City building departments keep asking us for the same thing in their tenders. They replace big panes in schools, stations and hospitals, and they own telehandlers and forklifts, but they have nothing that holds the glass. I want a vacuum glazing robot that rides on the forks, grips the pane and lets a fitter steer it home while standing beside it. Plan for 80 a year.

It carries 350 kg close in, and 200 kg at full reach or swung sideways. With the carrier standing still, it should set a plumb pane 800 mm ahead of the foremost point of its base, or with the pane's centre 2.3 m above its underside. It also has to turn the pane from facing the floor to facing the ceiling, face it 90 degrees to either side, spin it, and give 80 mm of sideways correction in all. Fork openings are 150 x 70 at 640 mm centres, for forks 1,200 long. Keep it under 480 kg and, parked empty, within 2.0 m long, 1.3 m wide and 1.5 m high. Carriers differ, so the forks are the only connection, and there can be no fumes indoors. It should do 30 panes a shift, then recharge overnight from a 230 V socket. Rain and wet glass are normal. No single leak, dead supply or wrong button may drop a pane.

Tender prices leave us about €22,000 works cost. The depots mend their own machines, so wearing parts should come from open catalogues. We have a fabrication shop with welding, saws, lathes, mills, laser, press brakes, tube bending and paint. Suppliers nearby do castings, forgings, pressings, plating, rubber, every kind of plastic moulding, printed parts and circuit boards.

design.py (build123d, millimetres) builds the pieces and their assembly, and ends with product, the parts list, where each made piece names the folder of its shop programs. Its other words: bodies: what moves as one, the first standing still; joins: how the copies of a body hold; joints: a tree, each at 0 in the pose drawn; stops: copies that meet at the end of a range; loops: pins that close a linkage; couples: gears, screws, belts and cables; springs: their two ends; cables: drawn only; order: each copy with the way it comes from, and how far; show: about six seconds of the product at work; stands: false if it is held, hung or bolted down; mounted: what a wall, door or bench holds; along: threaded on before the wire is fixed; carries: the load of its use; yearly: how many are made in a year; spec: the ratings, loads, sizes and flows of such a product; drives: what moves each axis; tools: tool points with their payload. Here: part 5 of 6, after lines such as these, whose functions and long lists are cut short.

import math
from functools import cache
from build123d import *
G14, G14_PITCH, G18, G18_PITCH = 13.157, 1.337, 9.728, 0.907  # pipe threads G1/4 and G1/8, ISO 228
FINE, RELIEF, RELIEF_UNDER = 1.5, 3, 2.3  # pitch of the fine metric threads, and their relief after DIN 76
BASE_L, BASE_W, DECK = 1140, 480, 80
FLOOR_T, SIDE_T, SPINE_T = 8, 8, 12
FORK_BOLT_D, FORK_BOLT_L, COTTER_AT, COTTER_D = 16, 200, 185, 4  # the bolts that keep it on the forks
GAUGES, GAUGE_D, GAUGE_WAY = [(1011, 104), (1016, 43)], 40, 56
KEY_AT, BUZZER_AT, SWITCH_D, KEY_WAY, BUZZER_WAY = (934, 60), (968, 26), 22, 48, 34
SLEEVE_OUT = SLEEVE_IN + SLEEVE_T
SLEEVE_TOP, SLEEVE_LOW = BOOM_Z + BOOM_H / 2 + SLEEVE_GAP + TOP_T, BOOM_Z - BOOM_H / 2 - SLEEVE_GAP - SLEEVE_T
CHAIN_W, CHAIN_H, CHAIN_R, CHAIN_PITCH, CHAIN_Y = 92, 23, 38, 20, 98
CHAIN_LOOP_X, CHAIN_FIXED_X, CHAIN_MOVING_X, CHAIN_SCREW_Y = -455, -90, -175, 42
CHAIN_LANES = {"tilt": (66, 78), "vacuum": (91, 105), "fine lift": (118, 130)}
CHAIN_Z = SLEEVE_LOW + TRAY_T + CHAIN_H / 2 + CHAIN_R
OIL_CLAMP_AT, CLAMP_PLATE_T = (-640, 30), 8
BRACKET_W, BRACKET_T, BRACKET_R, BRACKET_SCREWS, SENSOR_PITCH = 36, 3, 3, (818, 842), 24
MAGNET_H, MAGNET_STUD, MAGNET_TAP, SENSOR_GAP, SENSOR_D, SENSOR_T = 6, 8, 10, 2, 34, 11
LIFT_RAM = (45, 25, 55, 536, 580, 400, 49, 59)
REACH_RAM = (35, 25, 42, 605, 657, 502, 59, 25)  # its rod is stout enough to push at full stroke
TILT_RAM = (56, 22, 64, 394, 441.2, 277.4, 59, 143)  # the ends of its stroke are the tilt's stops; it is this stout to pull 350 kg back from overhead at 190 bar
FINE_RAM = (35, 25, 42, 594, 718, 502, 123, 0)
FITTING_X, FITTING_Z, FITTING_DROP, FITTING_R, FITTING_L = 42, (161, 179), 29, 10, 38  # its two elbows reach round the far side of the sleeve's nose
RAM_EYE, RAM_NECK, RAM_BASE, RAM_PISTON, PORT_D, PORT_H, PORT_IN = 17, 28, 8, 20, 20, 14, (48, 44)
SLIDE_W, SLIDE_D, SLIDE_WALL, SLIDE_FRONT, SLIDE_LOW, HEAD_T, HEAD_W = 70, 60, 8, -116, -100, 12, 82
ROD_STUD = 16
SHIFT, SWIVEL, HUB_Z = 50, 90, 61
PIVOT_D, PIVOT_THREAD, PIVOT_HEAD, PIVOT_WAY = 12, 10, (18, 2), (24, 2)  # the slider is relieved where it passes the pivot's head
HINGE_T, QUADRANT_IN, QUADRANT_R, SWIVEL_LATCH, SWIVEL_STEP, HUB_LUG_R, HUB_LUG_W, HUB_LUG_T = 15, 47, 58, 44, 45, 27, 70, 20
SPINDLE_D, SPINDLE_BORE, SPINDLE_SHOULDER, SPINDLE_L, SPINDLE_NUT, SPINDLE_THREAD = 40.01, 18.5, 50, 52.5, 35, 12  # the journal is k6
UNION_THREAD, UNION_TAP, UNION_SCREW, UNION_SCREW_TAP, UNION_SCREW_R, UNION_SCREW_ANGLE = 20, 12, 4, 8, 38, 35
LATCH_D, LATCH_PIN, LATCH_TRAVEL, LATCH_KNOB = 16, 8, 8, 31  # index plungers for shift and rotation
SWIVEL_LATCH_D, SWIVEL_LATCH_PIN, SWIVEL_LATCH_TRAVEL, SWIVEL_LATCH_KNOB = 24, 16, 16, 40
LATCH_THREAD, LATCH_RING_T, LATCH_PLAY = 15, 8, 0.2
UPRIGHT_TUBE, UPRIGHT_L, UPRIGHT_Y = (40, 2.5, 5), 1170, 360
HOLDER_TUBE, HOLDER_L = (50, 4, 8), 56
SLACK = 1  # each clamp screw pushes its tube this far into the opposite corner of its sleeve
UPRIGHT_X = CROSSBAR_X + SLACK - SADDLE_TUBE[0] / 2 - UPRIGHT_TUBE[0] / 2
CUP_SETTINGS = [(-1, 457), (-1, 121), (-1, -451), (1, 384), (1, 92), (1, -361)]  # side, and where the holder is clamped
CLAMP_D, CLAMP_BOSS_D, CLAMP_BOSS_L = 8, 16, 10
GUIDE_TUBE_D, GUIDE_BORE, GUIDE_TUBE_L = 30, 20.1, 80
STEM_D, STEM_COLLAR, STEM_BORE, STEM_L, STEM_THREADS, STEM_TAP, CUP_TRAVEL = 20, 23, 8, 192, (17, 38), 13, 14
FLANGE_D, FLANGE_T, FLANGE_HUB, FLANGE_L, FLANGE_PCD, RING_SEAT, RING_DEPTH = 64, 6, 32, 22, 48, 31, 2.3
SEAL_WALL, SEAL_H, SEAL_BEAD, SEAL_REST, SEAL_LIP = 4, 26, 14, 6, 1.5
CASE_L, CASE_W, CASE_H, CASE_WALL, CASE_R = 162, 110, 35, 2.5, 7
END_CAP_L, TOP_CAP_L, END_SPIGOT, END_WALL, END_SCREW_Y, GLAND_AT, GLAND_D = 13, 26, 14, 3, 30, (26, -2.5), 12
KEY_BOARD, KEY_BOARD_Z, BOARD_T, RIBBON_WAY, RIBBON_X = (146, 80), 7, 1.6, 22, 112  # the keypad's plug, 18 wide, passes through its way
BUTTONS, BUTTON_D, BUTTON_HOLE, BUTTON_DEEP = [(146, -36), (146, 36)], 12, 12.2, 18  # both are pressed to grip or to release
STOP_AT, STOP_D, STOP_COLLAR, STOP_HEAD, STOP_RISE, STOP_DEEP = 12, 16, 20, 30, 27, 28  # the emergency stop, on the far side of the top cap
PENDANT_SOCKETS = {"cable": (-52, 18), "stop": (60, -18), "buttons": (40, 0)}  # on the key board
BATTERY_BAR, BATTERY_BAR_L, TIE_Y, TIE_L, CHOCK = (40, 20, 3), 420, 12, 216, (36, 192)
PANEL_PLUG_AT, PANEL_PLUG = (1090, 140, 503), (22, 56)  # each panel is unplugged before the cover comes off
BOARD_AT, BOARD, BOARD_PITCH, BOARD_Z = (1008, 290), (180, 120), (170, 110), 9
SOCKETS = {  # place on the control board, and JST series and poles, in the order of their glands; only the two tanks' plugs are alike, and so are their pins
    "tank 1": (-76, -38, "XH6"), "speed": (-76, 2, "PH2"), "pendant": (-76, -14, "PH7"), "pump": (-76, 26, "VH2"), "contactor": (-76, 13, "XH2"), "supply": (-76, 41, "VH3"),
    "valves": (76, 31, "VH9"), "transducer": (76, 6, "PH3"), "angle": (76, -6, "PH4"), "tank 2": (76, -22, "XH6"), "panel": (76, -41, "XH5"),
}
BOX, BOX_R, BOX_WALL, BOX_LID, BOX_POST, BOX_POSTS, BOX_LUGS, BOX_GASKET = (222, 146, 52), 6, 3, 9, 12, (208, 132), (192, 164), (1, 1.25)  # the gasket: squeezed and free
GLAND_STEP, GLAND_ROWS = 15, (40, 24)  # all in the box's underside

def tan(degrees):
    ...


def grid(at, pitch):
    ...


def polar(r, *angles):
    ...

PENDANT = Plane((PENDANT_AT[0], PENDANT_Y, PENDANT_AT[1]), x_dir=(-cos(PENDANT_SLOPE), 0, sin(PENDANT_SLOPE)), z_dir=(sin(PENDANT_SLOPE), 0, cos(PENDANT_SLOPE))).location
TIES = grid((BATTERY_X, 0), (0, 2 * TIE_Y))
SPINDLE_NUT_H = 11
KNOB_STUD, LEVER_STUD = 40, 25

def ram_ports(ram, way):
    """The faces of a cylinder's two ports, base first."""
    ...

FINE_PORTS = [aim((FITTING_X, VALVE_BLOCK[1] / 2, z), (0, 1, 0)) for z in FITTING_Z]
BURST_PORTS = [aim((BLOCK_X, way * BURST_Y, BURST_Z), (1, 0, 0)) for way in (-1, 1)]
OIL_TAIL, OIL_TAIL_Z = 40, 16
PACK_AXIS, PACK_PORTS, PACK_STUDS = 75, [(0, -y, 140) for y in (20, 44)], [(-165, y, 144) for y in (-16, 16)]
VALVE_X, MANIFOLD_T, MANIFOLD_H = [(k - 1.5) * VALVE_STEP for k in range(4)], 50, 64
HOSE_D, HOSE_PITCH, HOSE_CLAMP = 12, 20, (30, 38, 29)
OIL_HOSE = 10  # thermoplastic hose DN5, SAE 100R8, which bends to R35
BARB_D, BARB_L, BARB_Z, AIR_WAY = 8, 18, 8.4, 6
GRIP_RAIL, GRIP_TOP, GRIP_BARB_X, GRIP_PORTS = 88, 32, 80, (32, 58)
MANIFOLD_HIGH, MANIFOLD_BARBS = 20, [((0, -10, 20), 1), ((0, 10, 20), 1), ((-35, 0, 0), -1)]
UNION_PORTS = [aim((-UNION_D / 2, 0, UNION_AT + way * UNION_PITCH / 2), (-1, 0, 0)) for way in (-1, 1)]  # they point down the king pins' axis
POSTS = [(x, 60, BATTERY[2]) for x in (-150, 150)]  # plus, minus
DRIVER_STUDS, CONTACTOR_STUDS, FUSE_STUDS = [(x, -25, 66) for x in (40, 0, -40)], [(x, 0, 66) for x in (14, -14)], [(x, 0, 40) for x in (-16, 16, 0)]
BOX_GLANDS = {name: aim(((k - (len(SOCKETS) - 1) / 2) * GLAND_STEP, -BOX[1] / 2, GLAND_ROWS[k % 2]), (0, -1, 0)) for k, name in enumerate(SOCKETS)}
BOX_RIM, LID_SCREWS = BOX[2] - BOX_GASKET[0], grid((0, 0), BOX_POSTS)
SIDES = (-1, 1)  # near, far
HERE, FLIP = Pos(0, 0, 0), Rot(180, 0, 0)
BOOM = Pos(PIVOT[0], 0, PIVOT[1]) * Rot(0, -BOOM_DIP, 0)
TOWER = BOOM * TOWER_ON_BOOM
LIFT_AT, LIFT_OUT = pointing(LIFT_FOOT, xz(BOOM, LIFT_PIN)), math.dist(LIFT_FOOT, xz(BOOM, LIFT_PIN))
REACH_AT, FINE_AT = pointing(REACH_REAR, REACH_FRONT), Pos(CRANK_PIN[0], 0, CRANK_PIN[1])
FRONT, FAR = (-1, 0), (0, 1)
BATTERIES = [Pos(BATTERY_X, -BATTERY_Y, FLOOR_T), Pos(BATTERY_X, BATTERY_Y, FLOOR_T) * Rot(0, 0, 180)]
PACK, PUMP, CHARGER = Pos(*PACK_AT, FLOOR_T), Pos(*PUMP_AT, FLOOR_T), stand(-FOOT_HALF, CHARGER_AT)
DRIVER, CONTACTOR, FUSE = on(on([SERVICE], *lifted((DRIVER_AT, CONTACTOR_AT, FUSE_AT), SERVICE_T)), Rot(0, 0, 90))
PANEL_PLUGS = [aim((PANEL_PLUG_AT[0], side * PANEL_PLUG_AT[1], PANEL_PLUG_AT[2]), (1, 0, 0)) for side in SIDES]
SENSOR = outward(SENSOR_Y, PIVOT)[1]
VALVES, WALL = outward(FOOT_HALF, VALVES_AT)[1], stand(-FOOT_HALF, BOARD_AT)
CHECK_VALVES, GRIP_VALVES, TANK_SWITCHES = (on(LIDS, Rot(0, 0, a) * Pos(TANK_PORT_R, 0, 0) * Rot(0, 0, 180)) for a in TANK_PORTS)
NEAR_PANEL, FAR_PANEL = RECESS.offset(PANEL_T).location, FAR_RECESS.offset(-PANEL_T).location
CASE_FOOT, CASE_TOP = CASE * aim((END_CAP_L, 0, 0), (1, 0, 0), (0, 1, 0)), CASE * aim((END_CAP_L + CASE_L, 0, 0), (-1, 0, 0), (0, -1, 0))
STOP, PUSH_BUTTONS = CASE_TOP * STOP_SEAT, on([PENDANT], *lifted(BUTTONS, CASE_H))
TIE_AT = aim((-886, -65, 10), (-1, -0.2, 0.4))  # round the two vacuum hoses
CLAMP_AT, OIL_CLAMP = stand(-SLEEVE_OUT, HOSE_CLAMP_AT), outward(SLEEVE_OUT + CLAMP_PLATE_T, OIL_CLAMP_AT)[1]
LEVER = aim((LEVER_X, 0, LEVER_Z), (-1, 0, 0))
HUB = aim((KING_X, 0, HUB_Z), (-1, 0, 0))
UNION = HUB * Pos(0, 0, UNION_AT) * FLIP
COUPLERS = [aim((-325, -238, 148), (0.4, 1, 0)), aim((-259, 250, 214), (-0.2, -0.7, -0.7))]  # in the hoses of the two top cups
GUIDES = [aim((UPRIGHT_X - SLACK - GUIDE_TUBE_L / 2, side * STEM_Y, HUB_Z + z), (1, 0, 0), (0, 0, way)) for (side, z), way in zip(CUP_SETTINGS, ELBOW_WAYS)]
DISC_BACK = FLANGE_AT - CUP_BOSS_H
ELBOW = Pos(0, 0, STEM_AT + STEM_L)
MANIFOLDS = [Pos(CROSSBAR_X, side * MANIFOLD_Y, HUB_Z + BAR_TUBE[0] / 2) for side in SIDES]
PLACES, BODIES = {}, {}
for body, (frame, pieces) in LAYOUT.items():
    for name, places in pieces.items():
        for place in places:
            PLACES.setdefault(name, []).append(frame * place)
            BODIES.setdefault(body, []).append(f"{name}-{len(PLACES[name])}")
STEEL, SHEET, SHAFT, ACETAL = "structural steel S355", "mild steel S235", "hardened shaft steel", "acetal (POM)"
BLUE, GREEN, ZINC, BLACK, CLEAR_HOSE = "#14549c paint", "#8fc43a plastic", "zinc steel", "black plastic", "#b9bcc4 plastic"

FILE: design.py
MADE = {
    (STEEL, BLUE): [
        "Floor", "Base side", "Rear plate", "Spine", "Bumper", "Tow eye", "Fork pocket", "Pocket nose", "Outer lug", "Inner lug", "Mast", "Mast cap", "Mast boss", "Mast stay",
        "Cover tab", "Battery chock", "Tank foot", "Tank shell", "Tank lid", "Inner boom", "Tip plate", "Cheek", "Pivot collar", "Sleeve belly", "Sleeve side", "Sleeve top", "Nose boss",
        "Link boss", "Boss gusset", "Reach ear", "Tilt ear", "Mouth lip", "Pin ring", "Pad plate", "Curved link", "Short link", "Tower foot", "Tower side", "Tower guide", "Tower cap", "Cap rib", "Tower tie",
        "Ear ring", "Slide", "Slide head", "Shoe stub", "Carriage back", "Carriage side", "Slider", "Swivel quadrant", "Swivel eye", "Shift lever",
        "Rubbing strip", "Service plate", "Chain arm", "Clamp plate",
    ],
    (SHEET, BLUE): ["Rear band", "Rear panel", "Instrument panel", "Pendant cradle", "Sensor bracket", "Chain tray"],
    (SHEET, ZINC): ["Battery bar", "Tie spacer", "Tip shim", "Side shim", "Mouth shim", "Seal washer"],
    (STEEL, ZINC): [
        "Pad keeper", "Pad stop", "End washer", "Hub plate", "Hub lug", "Lower lug", "Hub housing", "Index disc", "Crossbar", "Saddle", "Upright", "Clamp boss", "Cup holder",
        "Stem guide", "Cup stem", "Cup flange",
    ],
    (SHAFT, ZINC): ["Main pin", "Foot pin", "Cheek pin", "Ear pin", "Long pin", "Short pin", "Guide bar"],
    ("steel C45", ZINC): ["King pin", "Hollow pin"],
    ("alloy steel 42CrMo4", ZINC): ["Spindle"],
    (ACETAL, BLACK): ["Tip pad", "Side pad", "Mouth pad", "Shoe"],
    ("spring steel", ZINC): ["Cup spring"],
    ("aluminium 6061-T6", "aluminium"): ["Cup disc"],
    ("aluminium 6063-T6", "aluminium"): ["Pendant case"],
    ("rubber EPDM", "black rubber"): ["Cup seal"],
    ("PA12", BLACK): ["Pendant foot", "Pendant top"],
    ("HDPE", GREEN): ["Cover"],
    ("FR4", "green plastic"): ["Control board", "Key board"],
}
STANDARD = {  # screws and nuts on the boom, the head and the yoke are set with thread locker; pipe threads and the stems' threads in their flanges with hardening sealant
    "Tie rod": f"ROD M8x{TIE_L}", "Tie nut": "ISO4032 M8", "Pack screw": "ISO4762 M8x12", "Valve screw": "ISO4762 M8x60", "Floor screw": "ISO4762 M6x12", "Earth screw": "ISO4762 M6x8",
    "Tank screw": "ISO4762 M6x16", "Board screw": "ISO4762 M3x6", "Cover insert": "INSERT M5x7", "Nose screw": "ISO7380 M5x12", "Tab washer": "NYLON M5",
    "Band screw": "ISO7380 M5x8", "Panel screw": "ISO7045 M4x12", "Panel nut": "ISO10511 M4", "Cradle screw": "ISO7380 M5x8", "Pendant screw": "TAPPING 2.9x9.5", "Gland": "GLAND M12", "Gland nut": "ISO4035 M12x1.5",
    "Collar screw": "ISO4026 M8x16", "Pin screw": "ISO4026 M6x8", "Tip screw": "ISO10642 M4x10", "Plate screw": "ISO7380 M6x12", "Pad screw": "ISO7380 M4x12", "Keeper bolt": "ISO4017 M6x20",
    "Stop bolt": "ISO4017 M8x20", "Clamp bolt": "ISO4017 M6x35", "End screw": "ISO10642 M6x16", "Rod nut": "ISO4035 M16x1.5", "Bar bolt": "ISO4017 M10x20", "Slider dowel": "ISO2338 10x18",
    "Manifold screw": "ISO4762 M4x25", "Union screw": "ISO4762 M4x25", "Stop screw": "ISO4017 M5x40", "Crossbar stop": "ISO4017 M8x50", "Key screw": "ISO7380 M4x8",
    "Stem nut": "ISO4035 M20x1.5", "Lock nut": "ISO4035 M20x1.5", "Cup O-ring": "ORING 25x3", "Cup screw": "ISO4762 M6x14",
    "Charger screw": "ISO4762 M6x12", "Service screw": "ISO4762 M6x12", "Box screw": "ISO4762 M5x12", "Lid screw": "ISO7045 M4x20", "Box gland": "GLAND M12", "Box gland nut": "ISO4035 M12x1.5",
    "Bracket screw": "ISO7380 M5x8", "Sensor screw": "ISO7380 M4x10", "Chain screw": "ISO7380 M4x12", "King screw": "ISO4762 M5x12", "Hollow-pin screw": "ISO7380 M5x16",
}


def unit(name, material, finish, grams, *threads):
    return {"bought": name, "material": material, "finish": finish, "grams": grams, **({"threads": list(threads)} if threads else {})}


def thread(male, d, pitch, start, end, place=HERE):
    return {"male": male, "d": d, "pitch": pitch, "from": point(place, 0, 0, start), "to": point(place, 0, 0, end)}


def point(frame, *at):
    return [round(v, 3) for v in (frame * Pos(*at)).position]


def direction(frame, *way):
    return [round(v, 6) + 0 for v in ((frame * Pos(*way)).position - frame.position).normalized()]


def cylinder(name, ram, way, grams):
    """Barrel and rod of a bought cylinder."""
    title = f"hydraulic cylinder {ram[0]}/{ram[1]} x {ram[5]}, double-acting, 250 bar, with hose-burst valves"
    ports = [thread(False, G14, G14_PITCH, 0, -PORT_H, port) for port in ram_ports(ram, way)] if way else [thread(False, G18, G18_PITCH, 0, -10, port) for port in FINE_PORTS + BURST_PORTS]
    stud = [] if ram[7] else [thread(True, ROD_STUD, FINE, 0, HEAD_T + 11)]
    head = {f"{name} crosshead": unit(title, "steel", BLUE, grams[2])} if grams[2:] else {}
    return {f"{name} barrel": unit(title, "steel", BLUE, grams[0], *ports), f"{name} rod": unit(title, "steel, hard chromed", "chrome", grams[1], *stud), **head}


def tapped_holes(d, pitch, top, depth, spots):
    return [thread(False, d, pitch, top, top - depth, Pos(*at)) for at in spots]


def chain_run(end, grams):
    return unit(CHAIN, "pa6, glass-filled", BLACK, grams, *tapped_holes(4, 0.7, 10, 10, grid((end - CHAIN_LOOP_X - CHAIN_PITCH / 2, 0), (0, 2 * CHAIN_SCREW_Y))))


def pipe_stub(length=8):
    return thread(True, G14, G14_PITCH, 0, -length)


def panel_unit(name, finish, grams, d):
    return unit(name, "pa6", finish, grams, thread(True, d, FINE, -1, -14))


LINED, GAUGE, KEY = "mild steel strip with sintered bronze and PTFE lining", "panel vacuum gauge 40, -1 to 0 bar", "key switch 22 mm, 24 V 10 A, turn to run, push to stop"
PLUNGER, SWIVEL_PLUNGER = "index plunger M16x1.5, short, pin 8, travel 8, with rest position", "index plunger M24x2, hardened pin 16, travel 16, with rest position"
KNOB, SWIVEL_UNION, TAPER_BEARING = "star grip 50 with a stud M8x40", "rotary union, two passages, for vacuum, M20x1.5", "taper roller bearing 32008, 40 x 68 x 19"
CHAIN, ANGLE_SENSOR = "energy chain, 76 x 17 inside, pitch 20, bend R38, 760 long, with end brackets", "magnetic angle sensor, 5 V, two channels, IP67, with its magnet on a bolt M6"
ENCLOSURE, STOP_BUTTON = "enclosure 222 x 146 x 61, IP66, with lugs and gasket, drilled for eleven glands", "compact emergency stop 16 mm, 30 mm head, twist release, 2 NC, 24 V 2 A, IP65"
COUPLER, RING_NUT = unit("quick coupling for hose 8 mm, socket and plug", "brass", "brass", 70), unit("ring nut M40x1.5", "pa6", BLACK, 6, thread(False, GAUGE_D, FINE, 0, 6))
UNITS = {
    **cylinder("Lift", LIFT_RAM, FRONT, (4400, 2600)),
    **cylinder("Telescope", REACH_RAM, FAR, (2500, 2600)),
    **cylinder("Tilt", TILT_RAM, FAR, (3600, 1520, 1100)),
    **cylinder("Fine-lift", FINE_RAM, None, (3600, 2850)),
    "Oil elbow": unit("adjustable hydraulic elbow G1/4 with swivel nut and hose tail DN5", "steel", ZINC, 85, pipe_stub(10)),
    "Oil fitting": unit("adjustable hydraulic tube elbow G1/8 with swivel nut and hose tail DN5", "steel", ZINC, 50, thread(True, G18, G18_PITCH, 0, -8)),
    "Burst valve": unit("hose-burst valve cartridge G1/8, 250 bar", "steel", ZINC, 35, thread(True, G18, G18_PITCH, 0, -8)),
    "Power pack": unit("hydraulic power pack: motor 24 V 1200 W, gear pump 1.1 cm3, relief valve 250 bar, tank 2.5 l", "steel and aluminium", "black paint", 14500),
    "Valve bank": unit("valve bank: four NG6 4/3 solenoid valves 24 V 30 W with hand overrides, on double counterbalance valves, port reliefs 160, 160 and 200 bar, pressure transducer", "steel and aluminium", "dark grey paint", 14000),
    "Hose clamp": unit("twin hose clamp DIN 3015-3, 12 mm", "polypropylene", "#2a5f9e plastic", 45),
    "Hose tie": unit("hook-and-loop hose strap, 12 wide", "polyamide", BLACK, 1),
    "Oil clamp": unit("twin hose clamp DIN 3015-3, 10 mm", "polypropylene", "#2a5f9e plastic", 45),
    "Upper chain run": chain_run(CHAIN_FIXED_X, 260),
    "Chain bend": unit(CHAIN, "pa6, glass-filled", BLACK, 100),
    "Lower chain run": chain_run(CHAIN_MOVING_X, 200),
    "Ear clamp": unit("one-ear hose clamp 13.3, band 6", "stainless steel", "stainless steel", 1.5),
    "Stitch weld": unit("weld bead, 100 long, of wire ISO 14341 G3Si1", "steel", BLUE, 17),
    "Fork bolt": unit("hitch pin 16 x 200, with head and cross hole", "zinc steel", ZINC, 330),
    "Spring cotter": unit("spring cotter or R-clip DIN 11024, wire 4", "spring steel", ZINC, 18),
    "Drain plug": unit("screw plug DIN 908 G1/4", "brass", "brass", 16, pipe_stub(12)),
    "Plug ring": unit("sealing ring DIN 7603 A, 13.5 x 18 x 1.5", "copper", "copper", 1.5),
    "Vacuum pump": unit("diaphragm vacuum pump 24 V 90 W, 32 l/min, with filter", "aluminium", "dark grey paint", 3600),
    "Check valve": unit("vacuum check valve G1/4, hose 8 mm", "brass", "brass", 55, pipe_stub()),

    "Gauge barb": unit("hose barb fitting G1/4, hose 8 mm, straight, brass", "brass", "brass", 23, pipe_stub()),
    "Vacuum switch": unit("vacuum switch G1/4, closes at -0.6 bar, 24 V 0.5 A", "brass and pa6", BLACK, 70, pipe_stub()),
    "Tank switch": unit("vacuum switch G1/4, closes at -0.75 and opens at -0.7 bar, 24 V 0.5 A", "brass and pa6", BLACK, 70, pipe_stub()),
    "Grip valve": unit("latching solenoid valve 3/2, G1/4, two coils 24 V 6 W, which stays as it is without power, on a block with two gauge ports on the outlet side", "aluminium and pa6", BLACK, 300, pipe_stub(),
                       *[thread(False, G14, G14_PITCH, GRIP_TOP, GRIP_TOP - 10, Pos(x, 0)) for x in GRIP_PORTS]),
    "Hose elbow": unit("elbow hose barb fitting R1/4, hose 8 mm, nickel-plated", "brass", "nickel", 35, pipe_stub(11)),
    "Vacuum manifold": unit("vacuum manifold, one inlet, three barbs for hose 8 mm, with sealing ring", "aluminium", "aluminium", 160),
    "Quick coupler": COUPLER,
    "Gauge coupler": COUPLER,
    "Union stator": unit(SWIVEL_UNION, "aluminium", "aluminium", 110),
    "Union rotor": unit(SWIVEL_UNION, "stainless steel", "stainless steel", 90, thread(True, UNION_THREAD, FINE, 0, -10)),
    "Cup band": unit("worm-drive band clamp 230-250, band 11", "stainless steel", "stainless steel", 70),
    "Battery": unit("AGM battery 12 V 95 Ah, case L5", "lead and polypropylene", BLACK, 27000),
    "Charger": unit("battery charger 230 V to 24 V 10 A, potted, IP65, with fuse and thermal cut-out", "aluminium", "aluminium", 1800),
    "Motor controller": unit("DC motor controller 24 V 150 A, IP65", "aluminium and pa6", BLACK, 1100),
    "Contactor": unit("DC contactor 24 V 125 A, coil 24 V 12 W", "copper and pa6", BLACK, 450),
    "Main fuse": unit("covered holder with bolt-down fuses 100 A and 15 A, 32 V", "copper and pa6", BLACK, 140),
    "Control box": unit(ENCLOSURE, "polycarbonate with brass inserts", "light grey plastic", 400, *tapped_holes(4, 0.7, BOX[2], 12, LID_SCREWS), *tapped_holes(3, 0.5, BOARD_Z, 6, grid((0, 0), BOARD_PITCH))),
    "Box gasket": unit(ENCLOSURE, "rubber EPDM", "black rubber", 3),
    "Box lid": unit(ENCLOSURE, "polycarbonate", "light grey plastic", 140),
    "Back-up battery": unit("holder for two 9 V blocks, for circuit boards, with two lithium blocks 9 V 1.2 Ah", "steel and pa6", BLACK, 90),
    "Panel plug": unit("in-line plug and socket, 7 poles, 24 V 16 A, keyed, IP68", "pa6", BLACK, 35),
    "Angle sensor": unit(ANGLE_SENSOR, "pbt, potted", BLACK, 30, *tapped_holes(4, 0.7, 0, 8, grid((0, 0), (0, SENSOR_PITCH)))),
    "Sensor magnet": unit(ANGLE_SENSOR, "stainless steel", "stainless steel", 9, thread(True, 6, 1, 0, -MAGNET_STUD)),
    "Stop button": unit(STOP_BUTTON, "pa6", "#e8c21e plastic", 14, thread(True, STOP_D, 1, -1, -12)),
    "Stop head": unit(STOP_BUTTON, "pa6", "#c0281e plastic", 8),
    "Stop nut": unit("ring nut M16x1", "pa6", BLACK, 1, thread(False, STOP_D, 1, 0, 4)),
    "Push button": unit("sealed push button M12, momentary, raised, 24 V 2 A, IP67", "stainless steel", "stainless steel", 8, thread(True, BUTTON_D, 0.75, -1, -10)),
    "Button nut": unit("ring nut M12x0.75", "brass", "nickel", 2, thread(False, BUTTON_D, 0.75, 0, 2.5)),
    "Cap seal": unit("O-ring 78 x 2.5", "rubber EPDM", "black rubber", 1.4),
    "Gauge case": unit(GAUGE, "stainless steel", "chrome", 70, thread(True, GAUGE_D, FINE, -1, -14)),
    "Gauge dial": unit(GAUGE, "aluminium", "white paint", 2),
    "Gauge pointer": unit(GAUGE, "aluminium", "black paint", 0.2),
    "Key switch": panel_unit(KEY, "#b01818 plastic", 60, SWITCH_D),
    "Main key": unit(KEY, "steel", "nickel", 18),
    "Buzzer": panel_unit("panel buzzer 22 mm, 12-24 V 0.5 W", BLACK, 20, SWITCH_D),
    "Red lamp": panel_unit("LED signal lamp 22 mm, red, 24 V 0.5 W", "#c0281e plastic", 18, SWITCH_D),
    "Green lamp": panel_unit("LED signal lamp 22 mm, green, 24 V 0.5 W", "#1e9a3c plastic", 18, SWITCH_D),
    "Battery indicator": panel_unit("battery indicator 40 mm, 24 V 0.2 W", BLACK, 40, GAUGE_D),
    "Charging inlet": panel_unit("charging inlet 40 mm, 230 V 2.5 A, two poles and earth, IP67, with cap, terminal housing and cord grip", BLACK, 70, GAUGE_D),
    "Blanking plug": panel_unit("blanking plug M40x1.5", BLACK, 12, GAUGE_D),
    "Inlet nut": RING_NUT,
    "Large ring nut": RING_NUT,
    "Small ring nut": unit("ring nut M22x1.5", "pa6", BLACK, 3, thread(False, SWITCH_D, FINE, 0, 6)),
    "Keypad": unit("membrane keypad, 12 keys, self-adhesive", "polyester", "dark grey plastic", 15),
    "Mast bush": unit("flanged composite bush 35 x 39 x 26, flange 47", LINED, "tin-plated steel", 55),
    "Boss bush": unit("flanged composite bush 20 x 23 x 21.5, flange 30", LINED, "tin-plated steel", 20),
    "Link bush": unit("flanged composite bush 20 x 23 x 11.5, flange 30", LINED, "tin-plated steel", 12),
    "King bush": unit("flanged composite bush 25 x 28 x 16.5, flange 35", LINED, "tin-plated steel", 20),
    "Hollow-pin bush": unit("flanged composite bush 35 x 39 x 16, flange 47", LINED, "tin-plated steel", 37),
    "Eye bush": unit("wrapped composite bush 20 x 23 x 20", LINED, "tin-plated steel", 15),
    "Bearing cup": unit(TAPER_BEARING, "bearing steel 100Cr6", "steel", 89),
    "Bearing cone": unit(TAPER_BEARING, "bearing steel 100Cr6", "steel", 181),
    "Slider bush": unit("wrapped composite bush 25 x 28 x 20", LINED, "tin-plated steel", 19),
    "King shim": unit("shim ring 25 x 35 x 1, steel, DIN 988", "steel", "steel", 3.7),
    "Hollow-pin shim": unit("shim ring 35 x 45 x 1, steel, DIN 988", "steel", "steel", 4.9),
    "Grease nipple": unit("grease nipple M8x1.25, DIN 71412 A, straight, with cap", "zinc steel", "#e8731e plastic", 4.4, thread(True, 8, 1.25, 0, -5.5)),
    "Bar washer": unit("large or penny washer ISO7093 M10, 30 x 2.5, zinc steel", "zinc steel", ZINC, 12),
    "Lever pivot": unit("shoulder screw with a low head, shoulder 12 x 8.4, M10", "alloy steel 12.9", "blackened steel", 18, thread(True, PIVOT_THREAD, 1.5, 0, -12)),
    "Lever grip": unit("push-on grip for flat bar 25 x 8", "pvc", BLACK, 55),
    "Latch body": unit(PLUNGER, "zinc steel", ZINC, 35, thread(True, LATCH_D, FINE, -1, -LATCH_THREAD)),
    "Latch pin": unit(PLUNGER, "steel pin, blackened, with a pa6 knob", "black", 35),
    "Latch ring": unit("distance ring for index plungers M16, 22 x 8", "zinc steel", ZINC, 11),
    "Swivel latch body": unit(SWIVEL_PLUNGER, "zinc steel", ZINC, 70, thread(True, SWIVEL_LATCH_D, 2, -1, -HUB_LUG_T)),
    "Swivel latch pin": unit(SWIVEL_PLUNGER, "steel pin, blackened, with a pa6 knob", "black", 100),
    "Spindle nut": unit("shaft nut M35x1.5 with its own lock, KMK 7", "steel", ZINC, 80, thread(False, SPINDLE_NUT, FINE, 0, SPINDLE_NUT_H)),
    "Index bush": unit("hardened locating bush 8.2 x 12 x 10", "hardened steel", "blackened steel", 4.7),
    "Hose liner": unit("grommet sleeve 18.5 x 15 x 24", "rubber EPDM", "black rubber", 3),
    "Crossbar plug": unit("tube end plug for tube 50 x 50 x 4", "polyethylene", BLACK, 14),
    "Upright plug": unit("tube end plug or cap, plug for tube 40 x 40 x 1-2.5", "polyethylene", BLACK, 9),
    "Clamping lever": unit("adjustable clamping lever M8 x 25, lever 92 mm, zinc", "zinc die casting", "black powder coat", 130, thread(True, CLAMP_D, 1.25, 0, -LEVER_STUD)),
    "Star knob": unit(KNOB, "pa6, glass-filled", BLACK, 17),
    "Knob stud": unit(KNOB, "zinc steel", ZINC, 21, thread(True, CLAMP_D, 1.25, 0, -KNOB_STUD)),
}
PIECES = {name: {"folder": name.lower().replace(" ", "_"), "material": material, "finish": finish} for (material, finish), names in MADE.items() for name in names}
PIECES["Cup stem"]["threads"] = [thread(True, STEM_D, FINE, 0, STEM_THREADS[0] - RELIEF), thread(True, STEM_D, FINE, STEM_L - STEM_THREADS[1], STEM_L)]
PIECES["Cup flange"]["threads"] = [thread(False, STEM_D, FINE, RING_DEPTH, FLANGE_L)]
PIECES["Floor"]["threads"] = [thread(False, 8, 1.25, 0, FLOOR_T, Pos(*at)) for at in TIES]
PIECES |= {name: {"bought": size} for name, size in STANDARD.items()} | UNITS
PIECES["Spring cotter"]["flexible"] = True


def copies(name):
    """All copies of a piece; or those of one body, as "Latch pin/shift latch"; or the one named."""
    piece, _, body = name.partition("/")
    if piece not in PLACES:
        return [name]
    return [copy for k in range(len(PLACES[piece])) for copy in [f"{piece}-{k + 1}"] if not body or copy in BODIES[body]]


def place_of(copy):
    piece, _, number = copy.rpartition("-")
    return PLACES[piece][int(number) - 1]


def join(how, host, *names):
    """Each copy of the pieces named, joined to its share of the host's copies."""
    found = []
    for name in names:
        a, b = copies(name), copies(host)
        n = max(len(a), len(b))
        found += [[a[k * len(a) // n], b[k * len(b) // n], how] for k in range(n)]
    return found


OUT, ABOVE, BELOW = None, (0, 0, 1), (0, 0, -1)


def put(name, travel=40, way=ABOVE):
    """Steps for a piece's copies. They come from a way in their own frame, or from their own side of the machine."""
    steps = {}
    for copy in copies(name):
        place = place_of(copy)
        steps.setdefault(tuple(direction(place, *way)) if way else (0, math.copysign(1, place.position.Y), 0), []).append(copy)
    return [{"put": names, "from": list(start), "travel": travel} for start, names in steps.items()]


def together(names, frame, way, travel):
    return [{"put": names, "from": direction(frame, *way), "travel": travel}]


def steered(names, frame, *moves):
    """A step of several straight moves, from its place outward."""
    return [{"put": names, "path": [[round(Vector(move).length * v, 3) for v in direction(frame, *move)] for move in moves]}]


def group(name, *steps):
    return [{"group": name, "steps": sum(steps, [])}]


def hinge(name, fixed, moves, frame, at, axis=(0, 1, 0), **more):
    return {"name": name, "type": "hinge", "on": fixed, "moves": moves, "at": point(frame, *at), "axis": direction(frame, *axis), **more}


def slide(name, fixed, moves, frame, axis, ends, **more):
    return {"name": name, "type": "slide", "on": fixed, "moves": moves, "at": point(frame, 0, 0, 0), "axis": direction(frame, *axis), "range": list(ends), **more}


def pin_at(at):
    return at[0], 0, at[1]


def loop(a, b, at):
    return {"between": [a, b], "at": point(BOOM, *pin_at(at)), "axis": [0, 1, 0]}


def thrust(ram, bar, pulls=False):
    return round(bar / 10 * math.pi * (ram[0] ** 2 - pulls * ram[1] ** 2) / 4)


def drive(joint, name, ram, lever, speed, pulls=False):
    """What a cylinder gives on its shortest lever, at the working pressure and at the relief valve's."""
    rated, peak = (round(thrust(ram, bar, pulls) * lever, -1) for bar in (OIL_BAR, RELIEF_BAR))
    return {"joint": joint, "by": [f"{name} barrel-1", f"{name} rod-1"], "rated": rated, "peak": peak, "speed": speed, "brake": True}


OIL_BAR, RELIEF_BAR, PAYLOAD = 220, 250, 350  # 200 kg with the boom fully out or the yoke sideways
PORT_BAR = 160  # port reliefs hold the push of telescope and fine lift to 15.4 kN, a third of what buckles them, and that of the tilt to 49 kN at 200 bar; all three are rated by their pull
LIFT_LEVER, TILT_LEVER = 0.232, 0.0667  # the fewest metres of stroke to a radian, with the boom at its lowest and the tilt at 27 degrees
CUPS = range(1, len(CUP_SETTINGS) + 1)
GLASS_AT = (UPRIGHT_X - SLACK - GUIDE_TUBE_L / 2 + DISC_BACK - SEAL_H, 0, HUB_Z)

JOINS = [
    *join("weld", "Floor", "Base side", "Rear plate", "Spine", "Bumper", "Mast", "Battery chock"),
    *join("weld", "Base side", "Tow eye", "Fork pocket", "Inner lug", "Bumper", "Rear plate"),
    *join("weld", "Fork pocket", "Pocket nose", "Outer lug", "Inner lug"),
    *join("weld", "Spine", "Mast", "Bumper", "Rear plate"),
    *join("weld", "Mast", "Mast cap", "Mast boss", "Mast stay", "Service plate"),
    *join("weld", "Bumper", "Cover tab", "Rubbing strip"),
    *join("weld", "Stitch weld", "Base side", "Fork pocket"),
    *join("weld", "Tank shell", "Tank foot", "Tank lid"),
    *join("weld", "Rear panel", "Rear band"),
    *join("weld", "Cheek", "Inner boom", "Pivot collar"),
    *join("weld", "Inner boom", "Tip plate"),
    *join("weld", "Cheek-2", "Chain arm"),
    *join("weld", "Sleeve side-2", "Chain tray", "Clamp plate"),
    *join("weld", "Sleeve side", "Sleeve belly", "Sleeve top", "Nose boss", "Link boss", "Boss gusset"),
    *join("weld", "Link boss", "Boss gusset", "Reach ear"),
    *join("weld", "Sleeve top", "Reach ear"),
    *join("weld", "Sleeve belly", "Tilt ear"),
    *join("weld", "Sleeve side", "Tilt ear"),
    *join("weld", "Mouth lip", "Sleeve belly", "Tilt ear"),
    *[[ring, fork, "weld"] for ring, fork in zip(copies("Pin ring"), copies("Spine") + 2 * copies("Cheek") + copies("Reach ear") + copies("Tilt ear"))],
    *join("weld", "Tower side", "Tower foot", "Tower guide", "Tower cap", "Cap rib", "Tower tie", "Ear ring"),
    *join("weld", "Tower cap", "Cap rib"),  # from behind, which keeps the weld off the shoes' way
    *[[guide, "Tower tie-1", "weld"] for guide in copies("Tower guide")[1::2]],
    *join("weld", "Slide", "Slide head", "Shoe stub", "Carriage back"),
    *join("weld", "Carriage back", "Carriage side"),
    *join("weld", "Slider", "Swivel quadrant", "Swivel eye"),
    *join("weld", "Hub plate", "Hub lug", "Lower lug", "Hub housing"),
    *join("weld", "Index disc", "Spindle", "Crossbar"),
    *join("weld", "Spindle", "Crossbar"),
    *join("weld", "Tilt rod", "Tilt crosshead"),  # as the cylinder is sold
    *join("weld", "Saddle", "Upright"),
    *join("weld", "Cup holder", "Stem guide"),
    *[[boss, sleeve, "weld"] for boss, sleeve in zip(copies("Clamp boss"), copies("Saddle") + copies("Cup holder"))],
    *[[bush, boss, "press"] for bush, boss in zip(copies("Boss bush"), 2 * ["Nose boss-1"] + 2 * ["Link boss-1"])],
    *join("press", "Mast boss", "Mast bush"),
    *join("press", "Short link", "Link bush"),
    *[[bush, eye, "press"] for k, eye in enumerate(("Lift barrel-1", "Lift rod-1", "Tilt barrel-1", "Tilt crosshead-1")) for bush in copies("Eye bush")[2 * k:2 * k + 2]],
    *join("press", "Slider", "Slider bush"),
    *join("press", "Swivel quadrant", "King bush"),
    *join("press", "Swivel eye", "Hollow-pin bush"),
    *join("press", "Index disc", "Index bush"),
    *join("press", "Hub housing", "Bearing cup"),
    *join("press", "Spindle", "Bearing cone"),
    *join("press", "Shift lever", "Slider dowel", "Lever grip"),
    *join("press", "Crossbar", "Crossbar plug"),
    *join("press", "Upright", "Upright plug"),
    *join("press", "Cover", "Cover insert"),  # melted in, and held by its knurl
    *join("press", "Spindle", "Hose liner"),
    *join("glue", "Cover tab", "Tab washer"),
    *join("glue", "Pendant case", "Keypad"),
    *join("glue", "Control board", "Back-up battery"),  # its holder is soldered on
    *join("rests", "Pendant cradle", "Pendant case"),
    *join("press", "Shoe stub", "Shoe"),
    *join("press", "Gauge dial", "Gauge case", "Gauge pointer"),  # the gauge is sold whole, and its pointer turns
    *join("press", "Cup disc", "Cup seal"),  # stretched over the rim
    *join("clamp", "Cup seal", "Cup band"),
    *join("clamp", "Fork bolt", "Spring cotter"),
    *join("rests", "Fork bolt", "Outer lug", "Inner lug"),
]

TANK_PIECES = ("Tank foot", "Tank shell", "Tank lid", "Plug ring", "Drain plug", "Grip valve", "Check valve", "Tank switch", "Vacuum switch", "Gauge barb")
ORDER = [
    *put("Floor"), *put("Spine", 420, (0, 1, 0)), *put("Bumper", 60, (-1, 0, 0)), *put("Rear plate"), *put("Base side", 40, OUT), *put("Mast", 420), *put("Mast cap"),
    *put("Mast boss", 70), *put("Mast stay", 80, (1, 0, 0)), *put("Service plate", 20), *put("Tow eye", 40, (-1, 0, 0)), *put("Rubbing strip", 60, (-1, 0, 0)),
    *put("Fork pocket", 40, OUT), *put("Stitch weld", 20), *put("Pocket nose"), *put("Outer lug", 40, OUT),
    *put("Inner lug", 80, (1, 0, 0)), *put("Cover tab", 40, (0, 1, 0)), *put("Tab washer", 10), *put("Battery chock", 200), *put("Pin ring/base", 20), *put("Mast bush"),
    *group("lift cylinder", together(["Lift barrel-1", "Lift rod-1"], LIFT_AT, ABOVE, 40), put("Eye bush/lift barrel"), put("Eye bush/lift rod"), put("Oil elbow/lift barrel")),
    *together(["@lift cylinder"], LIFT_AT, ABOVE, 300), *put("Foot pin", 100), *put("Pin screw/base", 20),
    {"put": ["Power pack-1"], "path": [[0, 0, 190], [0, 400, 0]]}, *put("Vacuum pump", 420), *put("Pack screw", 420), *put("Floor screw", 420), *put("Earth screw", 20),
    *put("Charging inlet", 70), *put("Inlet nut", 60), {"put": ["Charger-1"], "path": [[0, -10, 0], [0, 0, 160], [0, -400, 0]]}, *put("Charger screw", 20),
    *put("Motor controller", 60), *put("Contactor", 60), *put("Main fuse", 60), *put("Service screw", 20), *put("Valve bank", 60), *put("Valve screw", 70),
    *group("board", put("Control board"), put("Back-up battery", 20)),
    *group("control box", put("Control box"), put("Box gland", 20), put("Box gland nut", 10), together(["@board"], WALL, ABOVE, 60), put("Board screw", 60)),
    *together(["@control box"], WALL, ABOVE, 60), *put("Box screw", 20), *put("Box gasket", 10), *put("Box lid", 10), *put("Lid screw", 30),
    *[step for k in (1, 2) for step in group(f"tank {k}", *[put(f"{name}-{k}") for name in TANK_PIECES]) + [{"put": [f"@tank {k}"], "path": [[0, 0, 12], [0, -10, 0], [0, 0, 170], [0, -400, 0]]}]],
    *put("Gauge coupler", 20), *put("Panel plug", 60),
    *put("Tank screw", 20), *put("Battery", 220), *put("Tie rod", 230), *put("Tie spacer", 220), *put("Battery bar", 40, (0, 1, 0)), *put("Tie nut"),
    *group("hood", put("Cover"), put("Cover insert", 10), put("Instrument panel-1"), put("Instrument panel-2", 40, BELOW), put("Panel screw", 20), put("Panel nut", 10),
           *[together([f"Gauge {part}-{k}" for part in ("case", "dial", "pointer")], NEAR_PANEL, ABOVE, 50) for k in (1, 2)], together(["Key switch-1", "Main key-1"], NEAR_PANEL, ABOVE, 60),
           *[put(name, 60) for name in ("Buzzer", "Battery indicator", "Blanking plug", "Red lamp", "Green lamp", "Large ring nut", "Small ring nut")]),
    {"put": ["@hood"], "path": [[-3, 0, 0], [0, 0, 12], [-BASE_L, 0, 0]]}, *put("Nose screw", 20),  # with the boom raised and the panels unplugged, the cover comes off the same way for service
    *group("back", put("Rear panel"), put("Rear band-1", 60, BELOW), put("Rear band-2", 60)), *together(["@back"], HERE, (1, 0, 0), 60), *put("Band screw", 20),
    *group("boom", put("Inner boom"), put("Tip plate", 40, BELOW), put("Cheek", 40, OUT), put("Pivot collar"), put("Pin ring/boom", 20), put("Chain arm", 20, OUT), put("Tip shim", 20), put("Tip pad", 20), put("Tip screw", 20)),
    *together(["@boom"], HERE, ABOVE, 350), *put("Main pin", 120), *put("Collar screw", 30), *put("Grease nipple/boom", 20), *put("Cheek pin-1", 110),
    *put("Sensor magnet", 20), *group("sensor", put("Sensor bracket"), put("Angle sensor", 20, BELOW), put("Sensor screw", 20)), *together(["@sensor"], SENSOR, ABOVE, 30), *put("Bracket screw", 20),
    *group("sleeve", put("Sleeve belly"), put("Sleeve side", 40, OUT), put("Sleeve top", 130), put("Nose boss", 130), put("Link boss", 40, (0, 1, 0)), put("Boss gusset", 60, OUT),
           put("Reach ear", 60, (0, 1, 0)), put("Mouth lip", 20, BELOW), put("Tilt ear", 40, (0, -1, 0)), put("Pin ring/sleeve", 20), put("Chain tray", 20, OUT), put("Clamp plate", 20), put("Boss bush")),
    *together(["@sleeve"], BOOM, (-1, 0, 0), 780),
    *put("Side pad", 20), *put("Side shim", 20), *put("Pad plate", 20, OUT), *put("Pad screw", 20), *put("Plate screw", 20),
    *put("Mouth pad-1", 14), *[step for shim in copies("Mouth shim")[:-1] for step in put(shim, 12)], *put("Pad keeper", 12), *put("Keeper bolt", 21),
    *[{"put": names, "path": [[round(back * v, 3) for v in direction(BOOM, 1, 0, 0)], [round(30 * v, 3) for v in direction(BOOM, *BELOW)], [0, 0, -125], [0, -400, 0]]}  # from below, between the cheeks; in service the sleeve is run out for it
      for names, back in ((copies("Mouth shim")[-1:], 52), (["Mouth pad-2"], 52), (copies("Pad stop"), 10), (copies("Stop bolt"), 22))],
    *put("Hose clamp"), *put("Oil clamp"), *put("Clamp bolt"),
    {"put": ["Upper chain run-1", "Chain bend-1", "Lower chain run-1"], "in_place": "threaded"}, *put("Chain screw", 20),
    *together(["Telescope barrel-1", "Telescope rod-1"], BOOM, ABOVE, 80), *put("Cheek pin-2", 110), *put("Pin screw/boom", 20), *put("Ear pin-1", 80), *put("Oil elbow/boom", 60),
    *group("tilt cylinder", together(["Tilt barrel-1", "Tilt rod-1", "Tilt crosshead-1"], BOOM, BELOW, 40), put("Eye bush/tilt barrel"), put("Eye bush/tilt rod"), put("Oil elbow/tilt barrel")),
    {"put": ["@tilt cylinder"], "path": [[round(45 * v, 2) for v in direction(BOOM, -1, 0, -1)], [0, -400, 0]]},
    *put("Cheek pin-3", 110), *put("Pin screw/sleeve", 20),
    *group("fine-lift cylinder", together(["Fine-lift barrel-1", "Fine-lift rod-1"], TOWER, (-1, 0, 0), 120), put("Burst valve", 20)),
    *group("tower", put("Tower foot"), put("Tower side", 40, OUT), put("Tower guide", 740), put("Cap rib", 20), put("Tower cap"), put("Tower tie", 20, (1, 0, 0)), put("Ear ring"),
           together(["@fine-lift cylinder"], TOWER, (-1, 0, 0), 130), put("Short pin-2", 180), steered(copies("Oil fitting"), TOWER, (0, 8.3, 0), (90, 0, 0))),
    *together(["@tower"], TOWER, (-1, 0, 0), 100), *put("Short pin-1", 180),
    *[step for k in (1, 2) for step in group(f"short link {k}", put(f"Short link-{k}"), put(f"Link bush-{2 * k - 1}"), put(f"Link bush-{2 * k}")) + together([f"@short link {k}"], HERE, (0, SIDES[k - 1], 0), 30)],
    *put("Long pin", 200), *put("Curved link", 30, OUT), *put("End washer", 20), *put("End screw", 30),
    *group("carriage", put("Slide"), put("Slide head"), put("Shoe stub", 20), put("Carriage back", 20, BELOW), put("Carriage side", 20, OUT), put("Shoe")),
    *together(["@carriage"], TOWER, ABOVE, 800), *put("Rod nut", 30),
    *group("lever", put("Shift lever"), put("Slider dowel", 20), put("Lever grip", 100), put("Latch ring", 20), together(["Latch body-1", "Latch pin-1"], TOWER * LEVER, ABOVE, 40)),
    *together(["@lever"], TOWER * LEVER, ABOVE, 30), *put("Lever pivot", 30),
    *group("slider", put("Slider"), put("Swivel quadrant", 30, (-1, 0, 0)), put("Swivel eye", 30, (-1, 0, 0)), put("Slider bush", 30), put("King bush", 20), put("Hollow-pin bush", 20)),
    *together(["@slider"], TOWER, (-1, 0, 0), 60), *put("Guide bar", 180), *put("Bar washer", 20), *put("Bar bolt", 30),
    *group("yoke", put("Index disc"), put("Spindle", 20, BELOW), put("Crossbar", 20, (-1, 0, 0)), put("Index bush", 20, BELOW), put("Hose liner", 100, BELOW), put("Seal washer-2", 70, BELOW),
           put("Bearing cone-2", 70, BELOW)),  # taper bearings come apart: the front cone is pressed on here by a sleeve on its inner ring, with the anvil under the crossbar
    *group("hub", put("Hub plate"), put("Hub housing", 40, BELOW), put("Hub lug", 30, (1, 0, 0)), put("Lower lug", 30, (1, 0, 0)), put("Grease nipple/hub", 20),
           put("Bearing cup", 22), together(["@yoke"], TOWER * HUB, ABOVE, 80),
           put("Bearing cone-1", 40), put("Seal washer-1", 20), put("Spindle nut", 30),  # the rear cone is pressed against the same anvil and stops short; the nut draws it up to its setting
           together(["Union rotor-1", "Union stator-1"], TOWER * HUB, BELOW, 50), put("Union screw", 40),
           steered(copies("Ear clamp/hub"), TOWER, (0, 0, -11), (0, -60, 0))),
    *together(["@hub"], TOWER * HUB, ABOVE, 90), *put("King shim", 60, (0, 1, 0)), *put("King pin", 45), *put("King screw", 20),
    *put("Hollow-pin shim", 60, (0, 1, 0)), *put("Hollow pin", 38), *put("Hollow-pin screw", 20), *put("Grease nipple/slider", 12),
    *together(["Swivel latch body-1", "Swivel latch pin-1"], TOWER, ABOVE, 45), *steered(["Latch body-2", "Latch pin-2"], TOWER, (26, 0, 0), (0, 0, -60), (0, -120, 0)),
    *put("Vacuum manifold"), *put("Manifold screw", 30),
    *[step for k in (1, 2) for step in group(f"arm {k}", put(f"Saddle-{k}"), put(f"Upright-{k}", 20, (-1, 0, 0)), put(f"Clamp boss-{k}", 20)) + together([f"@arm {k}"], HERE, (0, SIDES[k - 1], 0), 280)],
    *put("Clamping lever", 30), *put("Crossbar stop", 60), *put("Crossbar plug", 20),
    *[step for k in (2, 1, 3, 5, 4, 6) for step in [
        *group(f"holder {k}", put(f"Cup holder-{k}"), together([f"Stem guide-{k}"], HERE, (0, -CUP_SETTINGS[k - 1][0], 0), 20), put(f"Clamp boss-{k + 2}", 20)),
        *together([f"@holder {k}"], TOWER, (0, 0, CUP_SETTINGS[k - 1][1]), UPRIGHT_L / 2 + HOLDER_L - abs(CUP_SETTINGS[k - 1][1])),
        *together([f"Star knob-{k}", f"Knob stud-{k}"], place_of(f"Star knob-{k}"), ABOVE, 30),
    ]],
    *put("Stop screw", 50), *put("Upright plug", 20),
    *[step for k in CUPS for step in [
        *group(f"cup {k}", put(f"Cup disc-{k}"), put(f"Cup seal-{k}", 30, BELOW), put(f"Cup band-{k}", 20), put(f"Cup O-ring-{k}", 10), put(f"Cup flange-{k}", 20), put(f"Cup screw/cup {k}", 20),
               put(f"Cup stem-{k}", 30), put(f"Cup spring-{k}", STEM_L)),
        *together([f"@cup {k}"], TOWER, (-1, 0, 0), 140),
    ]],
    *put("Key screw", 12), *put("Stem nut"), *put("Lock nut"), *put("Hose elbow", 20), *[step for k in CUPS for step in steered(copies(f"Ear clamp/cup {k}"), TOWER * GUIDES[k - 1], (24, 0, 0), (0, 0, 150))],
    *put("Quick coupler", 150, (1, 0, 0)), *put("Hose tie", 60, OUT),
    *put("Pendant cradle", 30, (0, 1, 0)), *put("Cradle screw", 20),
    *group("lower cap", put("Pendant foot"), steered(["Gland nut-1"], CASE_FOOT, (0, 0, 1), (-GLAND_AT[0], 0, 0), (0, 0, 30)), put("Gland", 20), put("Cap seal-1", 10)),
    *group("upper cap", put("Pendant top"), together(["Stop button-1", "Stop head-1"], STOP, ABOVE, 40), steered(["Stop nut-1"], CASE_TOP, (-27, 0, 0), (0, 0, 40)), put("Cap seal-2", 10)),
    *group("pendant", put("Pendant case"), put("Push button", 30), steered(copies("Button nut"), PENDANT, (0, 0, -17), (50, 0, 0)),
           together(["@lower cap"], CASE_FOOT, BELOW, 20), put("Keypad", 10), put("Key board", 170, (1, 0, 0)), together(["@upper cap"], CASE_TOP, BELOW, 20), put("Pendant screw", 20)),
    *together(["@pendant"], PENDANT, ABOVE, 60), *put("Fork bolt", FORK_BOLT_L + 10), *put("Spring cotter", 50),
]


def via(body, frame, *points):
    """Stops of a line: its body, its place, and its way where that is known."""
    return [(body, (frame * Pos(*p)).position, None) for p in points]


def inside(*points):
    return via("base", HERE, *points)


def start(body, frame, at=(0, 0, 0), way=ABOVE, straight=30):
    """Where a line leaves its terminal or port, and runs straight for a little."""
    return via(body, frame, at, Vector(at) + Vector(way) * straight)


def end(*port, **more):
    return start(*port, **more)[::-1]


def bent(r, *legs):
    """From corner to corner, in bends of this radius or of what there is room for."""
    stops = sum(legs, [])
    steps = [b[1] - a[1] for a, b in zip(stops, stops[1:])]
    ways = [step.normalized() for step in steps]
    wants = [0, *[r * tan(a.get_angle(b) / 2) for a, b in zip(ways, ways[1:])], 0]
    room = [min(1, step.length / (a + b + 0.5)) for step, a, b in zip(steps, wants, wants[1:])]
    found = [(*stops[0][:2], ways[0])]
    for k, (body, at, _) in enumerate(stops[1:-1]):
        reach = wants[k + 1] * min(room[k:k + 2])
        found += [(body, at - ways[k] * reach, ways[k]), (body, at + ways[k + 1] * reach, ways[k + 1])]
    return [a for a, b in zip(found, found[1:] + [stops[-1]]) if (b[1] - a[1]).length > 2] + [(*stops[-1][:2], ways[-1])]


def cable(d, finish, *legs):
    """A line that hangs in a smooth curve through its stops."""
    stops = sum(legs, [])
    ways = [(b[1] - a[1]).normalized() for a, b in zip(stops, stops[1:])]
    ways = [ways[0], ways[0], *[(a + b).normalized() for a, b in zip(ways[1:-2], ways[2:-1])], ways[-1], ways[-1]]
    return {"d": d, "finish": finish, "through": [[body, [round(v, 1) for v in at], [round(v, 3) for v in (way if known is None else known)]] for (body, at, known), way in zip(stops, ways)]}


def laid(d, finish, *legs):
    return cable(d, finish, bent(3.5 * d, *legs))


def coiled(points, radius, pitch):
    """A cord wound round a line."""
    core = Spline(*points)
    n = 4 * round(core.length / pitch)
    return [("base", (core.location_at(k / n, frame_method=FrameMethod.CORRECTED) * Rot(0, 0, 90 * k) * Pos(radius, 0, 0)).position, None) for k in range(n + 1)]


def socket(name, low=160):
    """From a socket of the control board through its gland, and down to the foot of its drip loop."""
    (x, y, _), gland = SOCKETS[name], BOX_GLANDS[name].position
    turn = [(gland.X, -BOARD[1] / 2 + 4, gland.Z)] if abs(gland.X - x) > 2 else []
    return via("base", WALL, (x, y, BOARD_Z + BOARD_T), (x, y, GLAND_ROWS[0]), *turn, (gland.X, low - BOARD_AT[1], gland.Z))


def rising(name, y, low=160, top=412):
    """From the control box to the rear, and up behind it."""
    return socket(name, low) + inside((RISER_X, y, low), (RISER_X, y, top))


def outboard(x, z):
    """The heavy leads run down and forward outside the valve bank, one above the other."""
    return inside((x, LEAD_Y, 400), (x, LEAD_Y, z), (820, LEAD_Y, z))


def lug(frame, at):
    """A ring terminal on a stud."""
    return via("base", frame, (at[0], at[1], at[2] - 4))


def plugged(k, *ends):
    return via("base", PANEL_PLUGS[k], *[(0, 0, z) for z in ends])


def plug_end(k, way):
    return start("base", PANEL_PLUGS[k], (-5, 0, way * PANEL_PLUG[1] / 2), (0, 0, way), 14)


def oil_port(k, row, straight=70):
    return start("base", VALVES, (VALVE_X[k], -MANIFOLD_H / 2, 14 + 22 * row), (0, -1, 0), straight)


def oil_tail(body, frame, port, straight=30):
    return end(body, frame * port, (OIL_TAIL, 0, OIL_TAIL_Z), (1, 0, 0), straight)


def guarded(slot, y, z):
    """A bow under the cover, which pays out the 75 mm that the boom's rise takes, and up through the well in the hose guard."""
    u, v = GUARD_SLOTS[slot]
    return inside((BOW_X, y, z), (BOW_X, y / 2, 492 - u)) + via("base", GUARD, (u, v, -44 - u), (u, v, GUARD_L))


def chained(y):
    """Past the boom's pivot into the energy chain, out of its lower run, and round to the front again."""
    upper, lower, front, back = CHAIN_Z + CHAIN_R, CHAIN_Z - CHAIN_R, CHAIN_LOOP_X - CHAIN_R, CHAIN_MOVING_X + CHAIN_R + 4
    return (via("boom", BOOM, (-45, y, -5), (-45, y, upper), (CHAIN_FIXED_X - CHAIN_PITCH, y, upper)) + via("chain", BOOM, (front, y, upper), (front, y, lower))
            + via("sleeve", BOOM, (back, y, lower), (back, y, lower - 2 * CHAIN_R)))


def vacuum_line(k):
    up, out, lane = 14 * k, 13 * k, CHAIN_LANES["vacuum"][k]
    y, under = -125 + 18 * k, SLEEVE_LOW - HOSE_D / 2 - 0.4
    return cable(
        HOSE_D, CLEAR_HOSE, bent(CHAIN_R, start("base", GRIP_VALVES[k], (GRIP_BARB_X, 0, GRIP_TOP + BARB_L), ABOVE, 46), guarded(k, y, 400)),
        bent(CHAIN_R, chained(lane), via("sleeve", BOOM, (-270, lane, -103), (-385 - up, lane, under), (-385 - up, -36 + out, under), (-520, -42 + out, -60 + 10 * k), (-620, -53, -64 + up), (-670, -53, -56 + up))),
        via("sleeve", BOOM * CLAMP_AT, *[(x, (k - 0.5) * HOSE_PITCH, HOSE_CLAMP[2] / 2) for x in (24, 0, -24)]), via("sleeve", BOOM, (-810, -54, -16 + 18 * k)),
        via("sleeve", BOOM * TIE_AT, *[((k - 0.5) * HOSE_D, 0, z) for z in (-14, 0, 14)]), via("tower", TOWER, (-4, -75, 40 + up), (-40, -82, 36 + up), (-79 - out, -86, -4 + up)),
        # The loop under the head stays behind all that turns with the yoke, and rises on the king pins' axis
        via("tower", TOWER, (-108, -100 - out, -104), (-116, -96 - out, -215), (-160, -64 - out, -284)), via("slider", TOWER, (-208 + up, -26, -220), (-212 + up, -6, -130)),
        end("hub", TOWER * UNION * UNION_PORTS[k], (0, 0, 1), ABOVE, 56))


def cup_hose(k, manifold, barb, *points):
    at, way = MANIFOLD_BARBS[barb]
    return cable(
        HOSE_D, CLEAR_HOSE, start(f"cup {k}", TOWER * GUIDES[k - 1] * ELBOW, (12, 0, BARB_Z), (1, 0, 0), 18), via("yoke", TOWER, *points),
        end("yoke", TOWER * MANIFOLDS[manifold] * Pos(*at), (0, 0, 4 * way), (0, 0, way), 22))

def fine_lift_line(k):
    """Ahead of its clamp it hangs in a bow, which the tilt draws out, with a little to spare at the end of its stroke."""
    lane, clamp_y, z = CHAIN_LANES["fine lift"][k], SLEEVE_OUT + CLAMP_PLATE_T + HOSE_CLAMP[2] / 2, OIL_CLAMP_AT[1] + (k - 0.5) * HOSE_PITCH
    return cable(
        OIL_HOSE, RUBBER, bent(OIL_BEND, oil_port(2, k, 72 + 11 * k), guarded(4 + k, 51 + 22 * k, 404 + 11 * k)),
        bent(CHAIN_R, chained(lane), via("sleeve", BOOM, (-230, lane, -103), (-330, lane, -50), (-500 + 14 * k, lane, -50), (-585, clamp_y, z), (OIL_CLAMP_AT[0] - 20, clamp_y, z))),
        via("sleeve", BOOM, (-715, 56, z - 40), (-760, 48 + 11 * k, -77), (-835, 48 + 11 * k, -62)), end("tower", TOWER * FINE_AT * FINE_PORTS[k], (FITTING_L, 0, FITTING_DROP), (1, 0, 0), 12))


def through_coupler(k):
    return [(COUPLERS[k] * Pos(0, 0, z)).position for z in (-32, 0, 32)]


def back_of(name, k=0, deep=30, straight=16):
    return end("base", PLACES[name][k], (0, 0, -deep), BELOW, straight)


def post_of(battery, pole):
    return start("base", BATTERIES[battery], POSTS[pole], straight=32)


def stud(frame, at, straight=14):
    return start("base", frame, at, straight=straight)


def in_pendant(name, *points):
    """From a socket of the key board."""
    x, y = PENDANT_SOCKETS[name]
    return via("base", PENDANT, (END_CAP_L + CASE_L / 2 + x, y, KEY_BOARD_Z + BOARD_T), *points)


OIL_BEND, RISER_X, LEAD_Y, BOW_X = 35, 1127, 212, 835
GUARD_FOOT, GUARD_TOP, GUARD_D = (919, 4, 535), (932, 52, 770), 40
GUARD = Plane(GUARD_FOOT, x_dir=(GUARD_TOP[2] - GUARD_FOOT[2], 0, GUARD_FOOT[0] - GUARD_TOP[0]), z_dir=Vector(GUARD_TOP) - Vector(GUARD_FOOT)).location
GUARD_L, GUARD_SLOTS = math.dist(GUARD_FOOT, GUARD_TOP), [*polar(13.5, 270), (0, 0), *polar(13.5, 218, 167, 115, 64, 322, 13)]  # vacuum, tilt, fine lift and telescope, two each
COIL_Z = MANIFOLD_T + 64
RUBBER, RED, GREY, EARTH = "black rubber", "#b01818 plastic", "dark grey plastic", "#9ab52a plastic"

# Rails
#   24 V, 100 A   two 12 V 95 Ah batteries in series > main fuse > contactor > motor controller > pump motor of the power pack (1200 W, 75 A at most); leads 16 mm2
#   24 V, 10 A    15 A fuse beside the main one > key switch > control board J1 and its fuse > vacuum pump, and the stop relay's contacts > contactor coil and oil valve coils
#   24 V, 1 A     15 A fuse > control board J1 and a second fuse, past the key > vacuum switches, lamps and buzzer: the warning lives on when a stop is pushed or the 10 A fuse blows
#   18 V, 21 mA   two 9 V blocks on the control board > diode > vacuum switches and buzzer, when the rail above falls below 18 V
#   24 V, 0.75 A  a self-resetting fuse on the key's rail > pendant: its own regulator, the stop's loop and the two push buttons; a short in its cord drops the relay and nothing else
#   5 V, 0.1 A    regulator on the unswitched rail > the board's controller and, through a self-resetting fuse, pressure transducer and angle sensor
#   230 V, 2 A    charging inlet in the frame > charger > 15 A fuse > batteries, 10 A; inlet and charger each have an earth wire to the same screw in the floor, on bare metal
# Control board: J2 vacuum pump (3.8 A), J3 contactor coil (0.5 A), J4 speed signal to the motor controller, J5 pendant, J6 eight valve coils (1.25 A, one at a time), J7 pressure transducer,
#   J8 angle sensor, J9 and J10 grip valve (two coils, 0.25 A), vacuum switch and tank switch of each circuit, J11 lamps, buzzer and battery indicator.
# Stops: the pendant's button opens both leads of the stop relay's coil, and the key cuts its supply; either drops the contactor and shuts the oil valves, whatever the controllers do.
#   The drives then stay off until the keypad's start key is pressed.
# Release: the grip valves stay as they are without power, and their coils are fed only through the pendant's two push buttons in series; the controller must switch a coil as well.
# Vacuum: the tank switches run the pump from -0.7 to -0.75 bar, and the switches on the cups' side give the warning at -0.6, both without the controller.
# Load limit: the controller works out the load's moment from the lift's pressure and the boom's angle, and beyond the chart's it stops all moves that add to it.
# The brakes are the counterbalance valves, which need no output: they hold each cylinder, meter a falling load out at the pump's pace, and relieve an overload. The operator steers by eye.
CABLES = [
    # Power
    laid(8, RED, post_of(0, 0), post_of(1, 1)[::-1]),
    laid(8, RED, lug(FUSE, FUSE_STUDS[0]), outboard(1079, 282), inside((700, 75, 282), (626, 75, 282)), post_of(1, 0)[:1]),
    laid(8, RED, lug(FUSE, FUSE_STUDS[1]), inside((1085, 85, 582), (1105, -85, 582)), lug(CONTACTOR, CONTACTOR_STUDS[0])),
    laid(8, RED, lug(CONTACTOR, CONTACTOR_STUDS[1]), lug(DRIVER, DRIVER_STUDS[0])),
    laid(8, RED, lug(DRIVER, DRIVER_STUDS[0]), inside((1124, 90, 490)), outboard(1124, 246), stud(PACK, PACK_STUDS[0], 70)[::-1]),
    laid(8, RUBBER, lug(DRIVER, DRIVER_STUDS[1]), inside((1113, 90, 465)), outboard(1113, 258), stud(PACK, PACK_STUDS[1], 106)[::-1]),
    laid(8, RUBBER, lug(DRIVER, DRIVER_STUDS[2]), inside((1102, 140, 440)), outboard(1102, 270), inside((680, 90, 266)), stud(BATTERIES[0], POSTS[1], 50)[::-1]),
